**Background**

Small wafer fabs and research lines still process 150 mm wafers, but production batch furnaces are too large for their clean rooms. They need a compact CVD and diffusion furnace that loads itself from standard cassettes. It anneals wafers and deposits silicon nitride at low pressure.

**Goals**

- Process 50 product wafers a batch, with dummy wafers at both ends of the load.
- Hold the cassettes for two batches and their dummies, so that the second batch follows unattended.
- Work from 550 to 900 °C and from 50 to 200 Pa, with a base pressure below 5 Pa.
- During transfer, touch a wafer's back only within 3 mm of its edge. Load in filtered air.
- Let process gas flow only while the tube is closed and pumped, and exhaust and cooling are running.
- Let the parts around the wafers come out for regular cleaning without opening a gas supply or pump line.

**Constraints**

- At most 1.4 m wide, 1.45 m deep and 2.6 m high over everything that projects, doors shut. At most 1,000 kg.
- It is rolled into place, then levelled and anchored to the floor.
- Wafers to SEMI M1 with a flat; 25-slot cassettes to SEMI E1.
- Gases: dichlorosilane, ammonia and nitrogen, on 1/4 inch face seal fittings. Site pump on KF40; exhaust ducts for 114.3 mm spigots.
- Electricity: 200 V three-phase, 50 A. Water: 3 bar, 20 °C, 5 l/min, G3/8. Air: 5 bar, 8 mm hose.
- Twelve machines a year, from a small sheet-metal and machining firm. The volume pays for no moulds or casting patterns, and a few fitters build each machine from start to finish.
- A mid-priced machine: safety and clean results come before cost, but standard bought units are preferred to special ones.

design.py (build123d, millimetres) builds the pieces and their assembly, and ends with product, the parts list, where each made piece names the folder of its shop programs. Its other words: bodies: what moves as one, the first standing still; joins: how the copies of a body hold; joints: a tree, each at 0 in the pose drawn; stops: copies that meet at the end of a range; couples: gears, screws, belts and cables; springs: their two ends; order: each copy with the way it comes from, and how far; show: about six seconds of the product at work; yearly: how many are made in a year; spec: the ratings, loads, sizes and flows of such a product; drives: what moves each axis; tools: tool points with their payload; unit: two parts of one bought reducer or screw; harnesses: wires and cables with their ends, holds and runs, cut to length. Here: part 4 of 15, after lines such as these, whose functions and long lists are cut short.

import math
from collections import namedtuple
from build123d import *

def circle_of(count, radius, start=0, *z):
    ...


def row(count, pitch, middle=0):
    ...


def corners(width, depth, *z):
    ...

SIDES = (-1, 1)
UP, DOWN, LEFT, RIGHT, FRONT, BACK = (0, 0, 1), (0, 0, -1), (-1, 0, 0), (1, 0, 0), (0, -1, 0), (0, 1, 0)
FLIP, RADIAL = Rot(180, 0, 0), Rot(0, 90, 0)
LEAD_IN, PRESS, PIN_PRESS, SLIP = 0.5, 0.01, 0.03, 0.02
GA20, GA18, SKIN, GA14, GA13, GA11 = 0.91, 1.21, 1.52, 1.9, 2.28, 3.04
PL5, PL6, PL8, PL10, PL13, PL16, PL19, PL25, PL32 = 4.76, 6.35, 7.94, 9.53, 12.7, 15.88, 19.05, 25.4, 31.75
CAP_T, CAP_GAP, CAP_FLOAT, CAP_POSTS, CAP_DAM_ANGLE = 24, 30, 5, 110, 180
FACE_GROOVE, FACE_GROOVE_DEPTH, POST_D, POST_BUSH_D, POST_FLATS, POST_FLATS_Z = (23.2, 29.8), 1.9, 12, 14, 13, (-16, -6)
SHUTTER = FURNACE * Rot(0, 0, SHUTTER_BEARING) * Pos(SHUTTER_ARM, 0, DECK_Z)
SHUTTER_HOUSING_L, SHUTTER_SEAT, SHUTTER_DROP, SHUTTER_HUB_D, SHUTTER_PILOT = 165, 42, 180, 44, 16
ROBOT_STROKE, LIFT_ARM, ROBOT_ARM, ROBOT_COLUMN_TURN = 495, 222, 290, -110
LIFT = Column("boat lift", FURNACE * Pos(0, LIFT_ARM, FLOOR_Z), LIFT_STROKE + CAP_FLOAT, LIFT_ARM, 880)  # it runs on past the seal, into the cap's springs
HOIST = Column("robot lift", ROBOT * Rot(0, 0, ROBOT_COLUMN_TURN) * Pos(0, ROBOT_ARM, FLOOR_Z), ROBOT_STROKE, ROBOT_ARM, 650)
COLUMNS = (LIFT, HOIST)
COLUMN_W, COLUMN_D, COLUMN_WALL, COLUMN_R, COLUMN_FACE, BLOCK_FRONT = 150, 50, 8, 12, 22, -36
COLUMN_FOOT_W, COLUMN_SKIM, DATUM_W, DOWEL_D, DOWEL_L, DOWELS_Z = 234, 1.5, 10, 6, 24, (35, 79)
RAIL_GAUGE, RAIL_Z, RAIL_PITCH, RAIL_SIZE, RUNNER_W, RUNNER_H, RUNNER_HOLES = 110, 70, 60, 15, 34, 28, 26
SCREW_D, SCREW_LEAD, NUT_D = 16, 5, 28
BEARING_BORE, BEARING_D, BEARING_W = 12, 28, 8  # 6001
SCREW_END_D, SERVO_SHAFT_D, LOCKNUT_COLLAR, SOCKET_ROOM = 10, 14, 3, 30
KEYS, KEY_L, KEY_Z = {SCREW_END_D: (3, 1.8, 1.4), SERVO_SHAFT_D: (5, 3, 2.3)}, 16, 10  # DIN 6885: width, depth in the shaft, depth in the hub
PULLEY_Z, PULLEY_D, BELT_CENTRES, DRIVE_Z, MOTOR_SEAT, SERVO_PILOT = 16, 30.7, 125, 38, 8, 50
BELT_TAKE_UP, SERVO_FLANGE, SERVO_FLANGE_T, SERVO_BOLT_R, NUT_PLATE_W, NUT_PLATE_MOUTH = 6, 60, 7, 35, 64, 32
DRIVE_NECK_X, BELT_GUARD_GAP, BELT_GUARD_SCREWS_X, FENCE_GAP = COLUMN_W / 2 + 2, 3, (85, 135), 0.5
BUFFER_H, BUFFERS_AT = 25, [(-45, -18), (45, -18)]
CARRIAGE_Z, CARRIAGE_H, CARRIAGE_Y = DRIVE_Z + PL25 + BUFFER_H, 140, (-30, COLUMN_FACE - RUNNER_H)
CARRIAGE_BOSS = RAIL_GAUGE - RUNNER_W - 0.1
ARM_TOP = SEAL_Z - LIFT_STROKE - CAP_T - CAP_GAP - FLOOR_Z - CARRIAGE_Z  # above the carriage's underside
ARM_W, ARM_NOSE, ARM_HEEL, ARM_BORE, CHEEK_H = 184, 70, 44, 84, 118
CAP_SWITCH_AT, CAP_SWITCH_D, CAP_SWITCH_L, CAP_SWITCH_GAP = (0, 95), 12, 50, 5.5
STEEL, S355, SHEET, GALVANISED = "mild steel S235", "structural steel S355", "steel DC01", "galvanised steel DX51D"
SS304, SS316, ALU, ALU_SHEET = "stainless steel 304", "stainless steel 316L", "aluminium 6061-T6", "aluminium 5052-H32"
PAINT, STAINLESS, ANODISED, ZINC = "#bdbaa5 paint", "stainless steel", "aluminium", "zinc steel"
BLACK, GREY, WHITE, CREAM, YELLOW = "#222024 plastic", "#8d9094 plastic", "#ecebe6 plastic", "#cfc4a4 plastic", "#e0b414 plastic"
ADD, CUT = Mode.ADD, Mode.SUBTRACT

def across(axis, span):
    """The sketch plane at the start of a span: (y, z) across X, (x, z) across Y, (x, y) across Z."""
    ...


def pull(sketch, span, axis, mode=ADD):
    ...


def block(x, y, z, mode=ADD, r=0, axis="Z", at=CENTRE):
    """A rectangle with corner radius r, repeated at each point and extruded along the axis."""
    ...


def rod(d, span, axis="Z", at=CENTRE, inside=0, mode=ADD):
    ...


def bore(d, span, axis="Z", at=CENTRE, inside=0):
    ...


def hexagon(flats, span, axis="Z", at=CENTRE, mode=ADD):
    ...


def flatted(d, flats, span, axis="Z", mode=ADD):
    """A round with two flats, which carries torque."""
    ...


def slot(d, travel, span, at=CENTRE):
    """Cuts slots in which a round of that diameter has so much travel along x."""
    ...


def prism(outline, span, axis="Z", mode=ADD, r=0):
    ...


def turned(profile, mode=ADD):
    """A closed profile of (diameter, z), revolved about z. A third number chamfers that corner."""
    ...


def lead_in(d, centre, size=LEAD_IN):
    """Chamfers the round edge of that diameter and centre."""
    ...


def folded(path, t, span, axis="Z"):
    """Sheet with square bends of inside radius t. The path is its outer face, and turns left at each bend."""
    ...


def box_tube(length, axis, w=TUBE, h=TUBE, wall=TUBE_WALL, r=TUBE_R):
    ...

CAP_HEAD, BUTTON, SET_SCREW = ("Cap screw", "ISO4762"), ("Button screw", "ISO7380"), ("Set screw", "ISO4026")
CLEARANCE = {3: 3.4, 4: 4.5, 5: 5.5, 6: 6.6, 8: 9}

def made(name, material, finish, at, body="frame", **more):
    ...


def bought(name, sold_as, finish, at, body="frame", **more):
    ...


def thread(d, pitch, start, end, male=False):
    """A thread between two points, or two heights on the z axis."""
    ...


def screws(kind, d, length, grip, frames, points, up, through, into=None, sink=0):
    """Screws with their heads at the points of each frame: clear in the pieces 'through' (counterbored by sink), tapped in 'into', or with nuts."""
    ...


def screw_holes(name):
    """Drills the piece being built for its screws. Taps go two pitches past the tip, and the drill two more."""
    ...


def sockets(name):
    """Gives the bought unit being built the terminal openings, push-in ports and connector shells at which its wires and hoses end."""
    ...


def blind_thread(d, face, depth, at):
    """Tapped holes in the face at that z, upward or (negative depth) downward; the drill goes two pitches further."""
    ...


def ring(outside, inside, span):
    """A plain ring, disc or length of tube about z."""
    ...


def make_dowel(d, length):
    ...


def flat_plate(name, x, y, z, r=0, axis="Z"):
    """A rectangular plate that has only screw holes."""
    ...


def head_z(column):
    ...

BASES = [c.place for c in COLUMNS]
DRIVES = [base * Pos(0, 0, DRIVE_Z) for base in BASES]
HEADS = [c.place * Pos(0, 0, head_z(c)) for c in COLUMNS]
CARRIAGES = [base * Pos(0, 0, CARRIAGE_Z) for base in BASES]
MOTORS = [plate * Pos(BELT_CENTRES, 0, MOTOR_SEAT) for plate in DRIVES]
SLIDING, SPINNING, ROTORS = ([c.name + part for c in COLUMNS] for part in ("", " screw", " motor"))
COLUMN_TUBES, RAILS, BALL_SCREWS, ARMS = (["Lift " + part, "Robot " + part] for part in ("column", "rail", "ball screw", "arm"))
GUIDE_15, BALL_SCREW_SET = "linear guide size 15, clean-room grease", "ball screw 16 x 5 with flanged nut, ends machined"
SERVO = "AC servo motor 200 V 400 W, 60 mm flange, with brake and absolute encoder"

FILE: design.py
def column_place(column):
    return column.place * Pos(0, COLUMN_FACE - COLUMN_SKIM + COLUMN_D / 2, 0)


DATUM_X = ((RAIL_SIZE - RAIL_GAUGE) / 2, (RAIL_SIZE - RAIL_GAUGE) / 2 + DATUM_W)


@made("Lift column", STEEL, "nickel", column_place(LIFT))
def make_lift_column(k=0):
    """Box section with its front skimmed flat, but for a land against which the master rail is set."""
    height, front = (PL13, head_z(COLUMNS[k]) + PL19), (-COLUMN_D / 2, COLUMN_SKIM - COLUMN_D / 2)
    with BuildPart() as p:
        box_tube(height, "Z", COLUMN_W, COLUMN_D, COLUMN_WALL, COLUMN_R)
        block(COLUMN_W, front, height, CUT)
        block(DATUM_X, front, (RAIL_Z, RAIL_Z + COLUMNS[k].rail))
        screw_holes(COLUMN_TUBES[k])
    return p.part


@made("Robot column", STEEL, "nickel", column_place(HOIST))
def make_robot_column():
    return make_lift_column(1)


def rail_places(column):
    return [column.place * Pos(x, COLUMN_FACE, RAIL_Z + column.rail / 2) for x in row(2, RAIL_GAUGE)]


def rail_section(w, h, play=0):
    """A waisted guide rail that stands on v = 0 and rises toward +v."""
    half = [(w / 2 + play, 0), (w / 2 + play, 0.45 * h), (0.4 * w + play, 0.6 * h), (w / 2 + play, 0.75 * h), (w / 2 + play, h + play)]
    return half + [(-u, v) for u, v in half[::-1]]


@bought("Lift rail", GUIDE_15, "steel", rail_places(LIFT), grams=1280)
def make_lift_rail(k=0):
    with BuildPart() as p:
        prism([(u, -v) for u, v in rail_section(RAIL_SIZE, RAIL_SIZE)], COLUMNS[k].rail)
        screw_holes(RAILS[k])
    return p.part


@bought("Robot rail", GUIDE_15, "steel", rail_places(HOIST), grams=945)
def make_robot_rail():
    return make_lift_rail(1)


@bought("Runner", GUIDE_15, "steel", [c * Pos(x, COLUMN_FACE, z)
                                      for c in CARRIAGES for x in row(2, RAIL_GAUGE) for z in row(2, CARRIAGE_H / 2, CARRIAGE_H / 2)], SLIDING, grams=180)
def make_runner():
    with BuildPart() as p:
        block(RUNNER_W, (-RUNNER_H, -4.3), 39.4)
        block(RUNNER_W - 1, (0.5 - RUNNER_H, -4.3), 57)  # return caps
        block(RUNNER_W - 3, (1.5 - RUNNER_H, -4.3), 61.4)  # wipers
        hexagon(5, (0, 34.5), at=[(0, 6 - RUNNER_H)])  # grease nipple
        prism([(u, -v) for u, v in rail_section(RAIL_SIZE, RAIL_SIZE, 0.03)], 62, mode=CUT)
        screw_holes("Runner")
    return p.part


SERVO_SLOTS_AT = [(BELT_CENTRES + x, y) for x, y in circle_of(4, SERVO_BOLT_R, 45)]


@made("Drive plate", ALU, ANODISED, DRIVES)
def make_drive_plate():
    """The motor slides in slots: inward to take the belt over the pulleys' flanges, outward to tension it."""
    left, neck, right = -COLUMN_W / 2, DRIVE_NECK_X, BELT_CENTRES - BLOCK_FRONT
    with BuildPart() as p:
        prism([(left, BLOCK_FRONT), (right, BLOCK_FRONT), (right, -BLOCK_FRONT), (neck, -BLOCK_FRONT), (neck, COLUMN_FACE),
               (left, COLUMN_FACE)], (0, PL25), r=6.5)
        block((COLUMN_W / 2, right), -2 * BLOCK_FRONT, (MOTOR_SEAT, PL25), CUT)
        bore(BEARING_D, (PL25 - 2 * BEARING_W, PL25))
        lead_in(BEARING_D, (0, 0, PL25))
        bore(BEARING_D - 4, (0, PL25))
        bore(SOCKET_ROOM, (0, LOCKNUT_Z - LOCKNUT_COLLAR))  # a socket reaches the locknut here
        slot(SERVO_PILOT + 0.1, BELT_TAKE_UP, (0, MOTOR_SEAT), [(BELT_CENTRES, 0)])
        slot(CLEARANCE[5], BELT_TAKE_UP, (0, MOTOR_SEAT), SERVO_SLOTS_AT)
        blind_thread(5, PL25, -10, BUFFERS_AT)
        screw_holes("Drive plate")
    return p.part


@made("Motor nut plate", STEEL, "nickel", [plate * Pos(BELT_CENTRES, 0, -PL6) for plate in DRIVES])
def make_motor_nut_plate():
    """A horseshoe that goes in round the pulley's hub. The motor's screws clamp the drive plate between it and the motor."""
    with BuildPart() as p:
        block(NUT_PLATE_W, NUT_PLATE_W, (0, PL6), r=4)
        slot(NUT_PLATE_MOUTH, NUT_PLATE_W, (0, PL6), [(-NUT_PLATE_W / 2, 0)])
        screw_holes("Motor nut plate")
    return p.part


@made("Bearing cap", SS304, STAINLESS, [plate * Pos(0, 0, PL25) for plate in DRIVES])
def make_bearing_cap():
    with BuildPart() as p:
        block(42, 42, (0, GA11), r=4)
        bore(BEARING_D - 4, (0, GA11))
        screw_holes("Bearing cap")
    return p.part


@made("Head block", ALU, ANODISED, HEADS)
def make_head_block():
    with BuildPart() as p:
        block(COLUMN_W, (BLOCK_FRONT, COLUMN_FACE), (0, PL19))
        bore(BEARING_D - PRESS, (0, BEARING_W + 2))
        lead_in(BEARING_D - PRESS, (0, 0, 0))
        bore(BEARING_D - 4, (0, PL19))
        blind_thread(5, 0, 10, BUFFERS_AT)
        screw_holes("Head block")
    return p.part


@bought("Buffer", "rubber buffer 16 x 25 with M5 stud", "black rubber",
        [*(plate * Pos(*at, PL25) for plate in DRIVES for at in BUFFERS_AT), *(head * Pos(at) * FLIP for head in HEADS for at in BUFFERS_AT)],
        grams=9, threads=[thread(5, 0.8, 0, -8, True)])
def make_buffer():
    with BuildPart() as p:
        turned([(0, -8), (5, -8), (5, 0), (16, 0), (16, BUFFER_H - 3), (12, BUFFER_H), (0, BUFFER_H)])
    return p.part


LOCKNUT_Z = PL25 - 2 * BEARING_W
SCREW_END = [thread(BEARING_BORE, 1, -1, LOCKNUT_Z, True)]


def parallel_key(shaft, z=0, mode=ADD):
    """A round-ended key, or its seat, on the +y side of a shaft."""
    width, depth, _ = KEYS[shaft]
    span = (shaft / 2 - depth, shaft / 2 - depth + width)
    with BuildSketch(across("Y", span), mode=Mode.PRIVATE) as sketch:
        with Locations((0, z)):
            SlotOverall(KEY_L, width, rotation=90)
    pull(sketch, span, "Y", mode)


@bought("Lift ball screw", BALL_SCREW_SET, "steel", DRIVES[0], SPINNING[0], grams=1400, threads=SCREW_END)
def make_lift_ball_screw(k=0):
    foot, top, seat = PULLEY_Z - DRIVE_Z, head_z(COLUMNS[k]) - DRIVE_Z, BEARING_BORE + PRESS
    with BuildPart() as p:
        turned([(0, foot), (SCREW_END_D, foot), (SCREW_END_D, -1), (BEARING_BORE, -1), (BEARING_BORE, LOCKNUT_Z), (seat, LOCKNUT_Z + 1), (seat, PL25),
                (SCREW_D, PL25), (SCREW_D, top), (seat, top), (seat, top + BEARING_W + 1), (0, top + BEARING_W + 1)])
        block(10, (-6, -4.5), (foot, -2), CUT)  # flat for the pulley's screw
        parallel_key(SCREW_END_D, foot + KEY_Z, CUT)
    return p.part


@bought("Robot ball screw", BALL_SCREW_SET, "steel", DRIVES[1], SPINNING[1], grams=1090, threads=SCREW_END)
def make_robot_ball_screw():
    return make_lift_ball_screw(1)


@bought("Ball nut", BALL_SCREW_SET, "steel", CARRIAGES, SLIDING, grams=190)
def make_ball_nut():
    with BuildPart() as p:
        flatted(48, 40, (-10, 0))
        rod(NUT_D, (0, 32))
        hexagon(6, (-28, -NUT_D / 2), "Y", [(0, -5)])  # grease nipple
        bore(SCREW_D + 0.1, (-10, 32))
        screw_holes("Ball nut")
    return p.part


DOWELS_AT = [(sum(CARRIAGE_Y) / 2, z) for z in DOWELS_Z]


@made("Carriage", ALU, ANODISED, CARRIAGES, SLIDING)
def make_carriage():
    with BuildPart() as p:
        block(COLUMN_W, CARRIAGE_Y, (0, CARRIAGE_H))
        block(CARRIAGE_BOSS, (CARRIAGE_Y[1], COLUMN_FACE - 3), (0, CARRIAGE_H))  # its flanks locate the runners
        bore(NUT_D + 0.1, (0, 34))
        lead_in(NUT_D + 0.1, (0, 0, 0))
        for s in SIDES:
            bore(DOWEL_D - PIN_PRESS, (s * COLUMN_W / 2, s * (COLUMN_W / 2 - 13)), "X", DOWELS_AT)
        bore(SCREW_D + 3, (0, CARRIAGE_H))
        screw_holes("Carriage")
    return p.part


def cheek_places(k):
    return [CARRIAGES[k] * Pos(x, 0, 0) for x in row(2, COLUMN_W + PL13)]


@made("Lift cheek", ALU, ANODISED, cheek_places(0), SLIDING[0])
def make_lift_cheek(name="Lift cheek", arm=LIFT_ARM):
    back, nose, seat = CARRIAGE_Y[1], -arm - ARM_NOSE, ARM_TOP - PL16
    with BuildPart() as p:
        prism([(back, 0), (back, CHEEK_H), (BLOCK_FRONT, CHEEK_H), (BLOCK_FRONT, seat), (nose, seat), (nose, seat - 20), (-60, 0)], PL13, "X", r=5)
        bore(DOWEL_D + SLIP, PL13, "X", DOWELS_AT)
        screw_holes(name)
    return p.part


@made("Robot cheek", ALU, ANODISED, cheek_places(1), SLIDING[1])
def make_robot_cheek():
    return make_lift_cheek("Robot cheek", ROBOT_ARM)


@bought("Cheek dowel", f"ISO2338 {DOWEL_D}x{DOWEL_L}", STAINLESS,
        [c * Pos(s * (COLUMN_W / 2 + PL13 - DOWEL_L), *at) * Rot(0, 90 * s, 0) for c in CARRIAGES for s in SIDES for at in DOWELS_AT], SLIDING)
def make_cheek_dowel():
    return make_dowel(DOWEL_D, DOWEL_L)


@made("Lift arm", ALU, ANODISED, CARRIAGES[0] * Pos(0, -LIFT_ARM, ARM_TOP), SLIDING[0])
def make_lift_arm():
    with BuildPart() as p:
        block(ARM_W, (-ARM_NOSE, LIFT_ARM - ARM_HEEL), (-PL16, 0), r=8)
        bore(ARM_BORE, (-PL16, 0))
        bore(POST_BUSH_D - 2 * PRESS, (-PL16, 0), at=corners(CAP_POSTS, CAP_POSTS))
        bore(CAP_SWITCH_D, (-PL16, 0), at=[CAP_SWITCH_AT])  # tapped M12 x 1
        screw_holes("Lift arm")
    return p.part


@made("Robot arm", ALU, ANODISED, CARRIAGES[1] * Pos(0, -ROBOT_ARM, ARM_TOP), SLIDING[1])
def make_robot_arm():
    with BuildPart() as p:
        block(ARM_W, (-ARM_NOSE, ROBOT_ARM - ARM_HEEL), (-PL16, 0), r=8)
        bore(ARM_BORE, (-PL16, 0))
        block(110, (90, ROBOT_ARM - ARM_HEEL - 30), (-PL16, 0), CUT, r=20)
        screw_holes("Robot arm")
    return p.part


@made("Lift cover", ALU_SHEET, "polished aluminium", DRIVES[0] * Pos(0, BLOCK_FRONT, 0))  # bare, so that it reflects the hot boat's radiation
def make_lift_cover(name="Lift cover", column=LIFT):
    return flat_plate(name, COLUMN_W - 6, (-GA13, 0), (0, head_z(column) + PL19 - DRIVE_Z), 3, "Y")


@made("Robot cover", ALU_SHEET, "#2c2c30 paint", DRIVES[1] * Pos(0, BLOCK_FRONT, 0))
def make_robot_cover():
    return make_lift_cover("Robot cover", HOIST)


@bought("Servo case", SERVO, BLACK, MOTORS, grams=1600)
def make_servo_case():
    with BuildPart() as p:
        block(SERVO_FLANGE, SERVO_FLANGE, (0, SERVO_FLANGE_T), r=4)
        rod(SERVO_FLANGE - 2, (SERVO_FLANGE_T, 118))
        rod(50, (118, 142))  # encoder
        block((26, 42), 20, (60, 84), r=2)  # socket
        rod(SERVO_PILOT, (-3, 0))
        bore(14.1, (-3, 40))
        screw_holes("Servo case")
        sockets("Servo case")
    return p.part


@bought("Servo shaft", SERVO, "steel", MOTORS, ROTORS, grams=85)
def make_servo_shaft():
    with BuildPart() as p:
        rod(SERVO_SHAFT_D, (-30, 40))
        block(SERVO_SHAFT_D, (-8, -6.5), (-30, -8), CUT)
        parallel_key(SERVO_SHAFT_D, KEY_Z - 30)  # the motor comes with its key
    return p.part


@bought("Pulley key", f"parallel key 3 x 3 x {KEY_L}, DIN 6885 A", "steel", [base * Pos(0, 0, PULLEY_Z + KEY_Z) for base in BASES], SPINNING, grams=1)
def make_pulley_key():
    with BuildPart() as p:
        parallel_key(SCREW_END_D)
    return p.part


@bought("Screw pulley", "timing pulley 20-5M-09, bore 10 with keyway", ANODISED, [base * Pos(0, 0, PULLEY_Z) for base in BASES], SPINNING, grams=35)
def make_screw_pulley(name="Screw pulley", shaft=SCREW_END_D):
    width, _, depth = KEYS[shaft]
    with BuildPart() as p:
        turned([(shaft, 0), (36, 0), (36, 1), (PULLEY_D, 1), (PULLEY_D, 11), (36, 11), (36, 12), (25, 12), (25, 20), (shaft, 20)])
        block(width + SLIP, (0, shaft / 2 + depth), (0, 20), CUT)
        screw_holes(name)
    return p.part


@bought("Motor pulley", "timing pulley 20-5M-09, bore 14 with keyway", ANODISED, [base * Pos(BELT_CENTRES, 0, PULLEY_Z) for base in BASES], ROTORS, grams=30)
def make_motor_pulley():
    return make_screw_pulley("Motor pulley", SERVO_SHAFT_D)


@bought("Belt", "timing belt 350-5M-09", "black rubber", [base * Pos(BELT_CENTRES / 2, 0, PULLEY_Z + 1.5) for base in BASES], material="rubber PU", grams=12)
def make_belt():
    with BuildPart() as p:
        with BuildSketch():
            SlotCenterToCenter(BELT_CENTRES, PULLEY_D + 3.4)
            SlotCenterToCenter(BELT_CENTRES, PULLEY_D, mode=CUT)
        extrude(amount=9)
    return p.part


@made("Belt guard", ALU_SHEET, ANODISED, DRIVES)
def make_belt_guard():
    """A skirt round the drive plate, which keeps fingers out and the belt's dust in."""
    x, y, low = BELT_CENTRES - BLOCK_FRONT + GA18, GA18 - BLOCK_FRONT, BELT_GUARD_GAP - DRIVE_Z
    with BuildPart() as p:
        folded([(-COLUMN_W / 2, -y), (x, -y), (x, y), (DRIVE_NECK_X, y)], GA18, (low, MOTOR_SEAT))
        block(COLUMN_FOOT_W + 2 * BELT_GUARD_GAP, 2 * y, (2 * low, PL13 + 1 - DRIVE_Z), CUT, r=2, axis="Y")  # over the foot
        block((-COLUMN_W, COLUMN_W / 2), (-y, 0), (-1, PL25), CUT, r=2, axis="Y")  # under the column's cover
        screw_holes("Belt guard")
    return p.part


@made("Belt fence", STEEL, "nickel", [base * Pos(COLUMN_R - COLUMN_W / 2, 0, PL13) for base in BASES])
def make_belt_fence():
    """Welded on the foot; it closes the end of the belt's room that the guard leaves open."""
    with BuildPart() as p:
        block(GA11, (BLOCK_FRONT + FENCE_GAP, COLUMN_FACE - FENCE_GAP), (0, DRIVE_Z - PL13 - FENCE_GAP), r=1.5, axis="X")
    return p.part


# Three bearings on each screw, then the upper one of the shutter's shaft
BEARINGS = [*(at for plate, head in zip(DRIVES, HEADS) for at in (plate * Pos(0, 0, LOCKNUT_Z), plate * Pos(0, 0, LOCKNUT_Z + BEARING_W), head)),
            SHUTTER * Pos(0, 0, -SHUTTER_SEAT - BEARING_W)]


@bought("Bearing outer", "BEARING 6001", "steel", BEARINGS)
def make_bearing_outer():
    return ring(BEARING_D, 17.5, (0, BEARING_W))


@bought("Bearing inner", "BEARING 6001", "steel", BEARINGS, 3 * SPINNING[:1] + 3 * SPINNING[1:] + ["shutter"])
def make_bearing_inner():
    return ring(17.1, BEARING_BORE, (0, BEARING_W))


@bought("Locknut", "self-locking hexagon bearing nut M12 x 1 with collar", "blackened steel",
        [*(plate * Pos(0, 0, LOCKNUT_Z) * FLIP for plate in DRIVES), SHUTTER * Pos(0, 0, -SHUTTER_SEAT)],
        [*SPINNING, "shutter"], grams=10, threads=[thread(BEARING_BORE, 1, 0, 9)])
def make_locknut():
    with BuildPart() as p:
        rod(16.5, (0, LOCKNUT_COLLAR))
        hexagon(17, (LOCKNUT_COLLAR, 9))
        bore(BEARING_BORE, (0, 9))
    return p.part


BLOCK_SINK = 7
FOOT_BOLTS = screws(CAP_HEAD, 8, 22, PL13, BASES, [(x, y, PL13) for x in row(2, 210) for y in (-58, 46)], UP, ["Column foot"], "Floor plate")
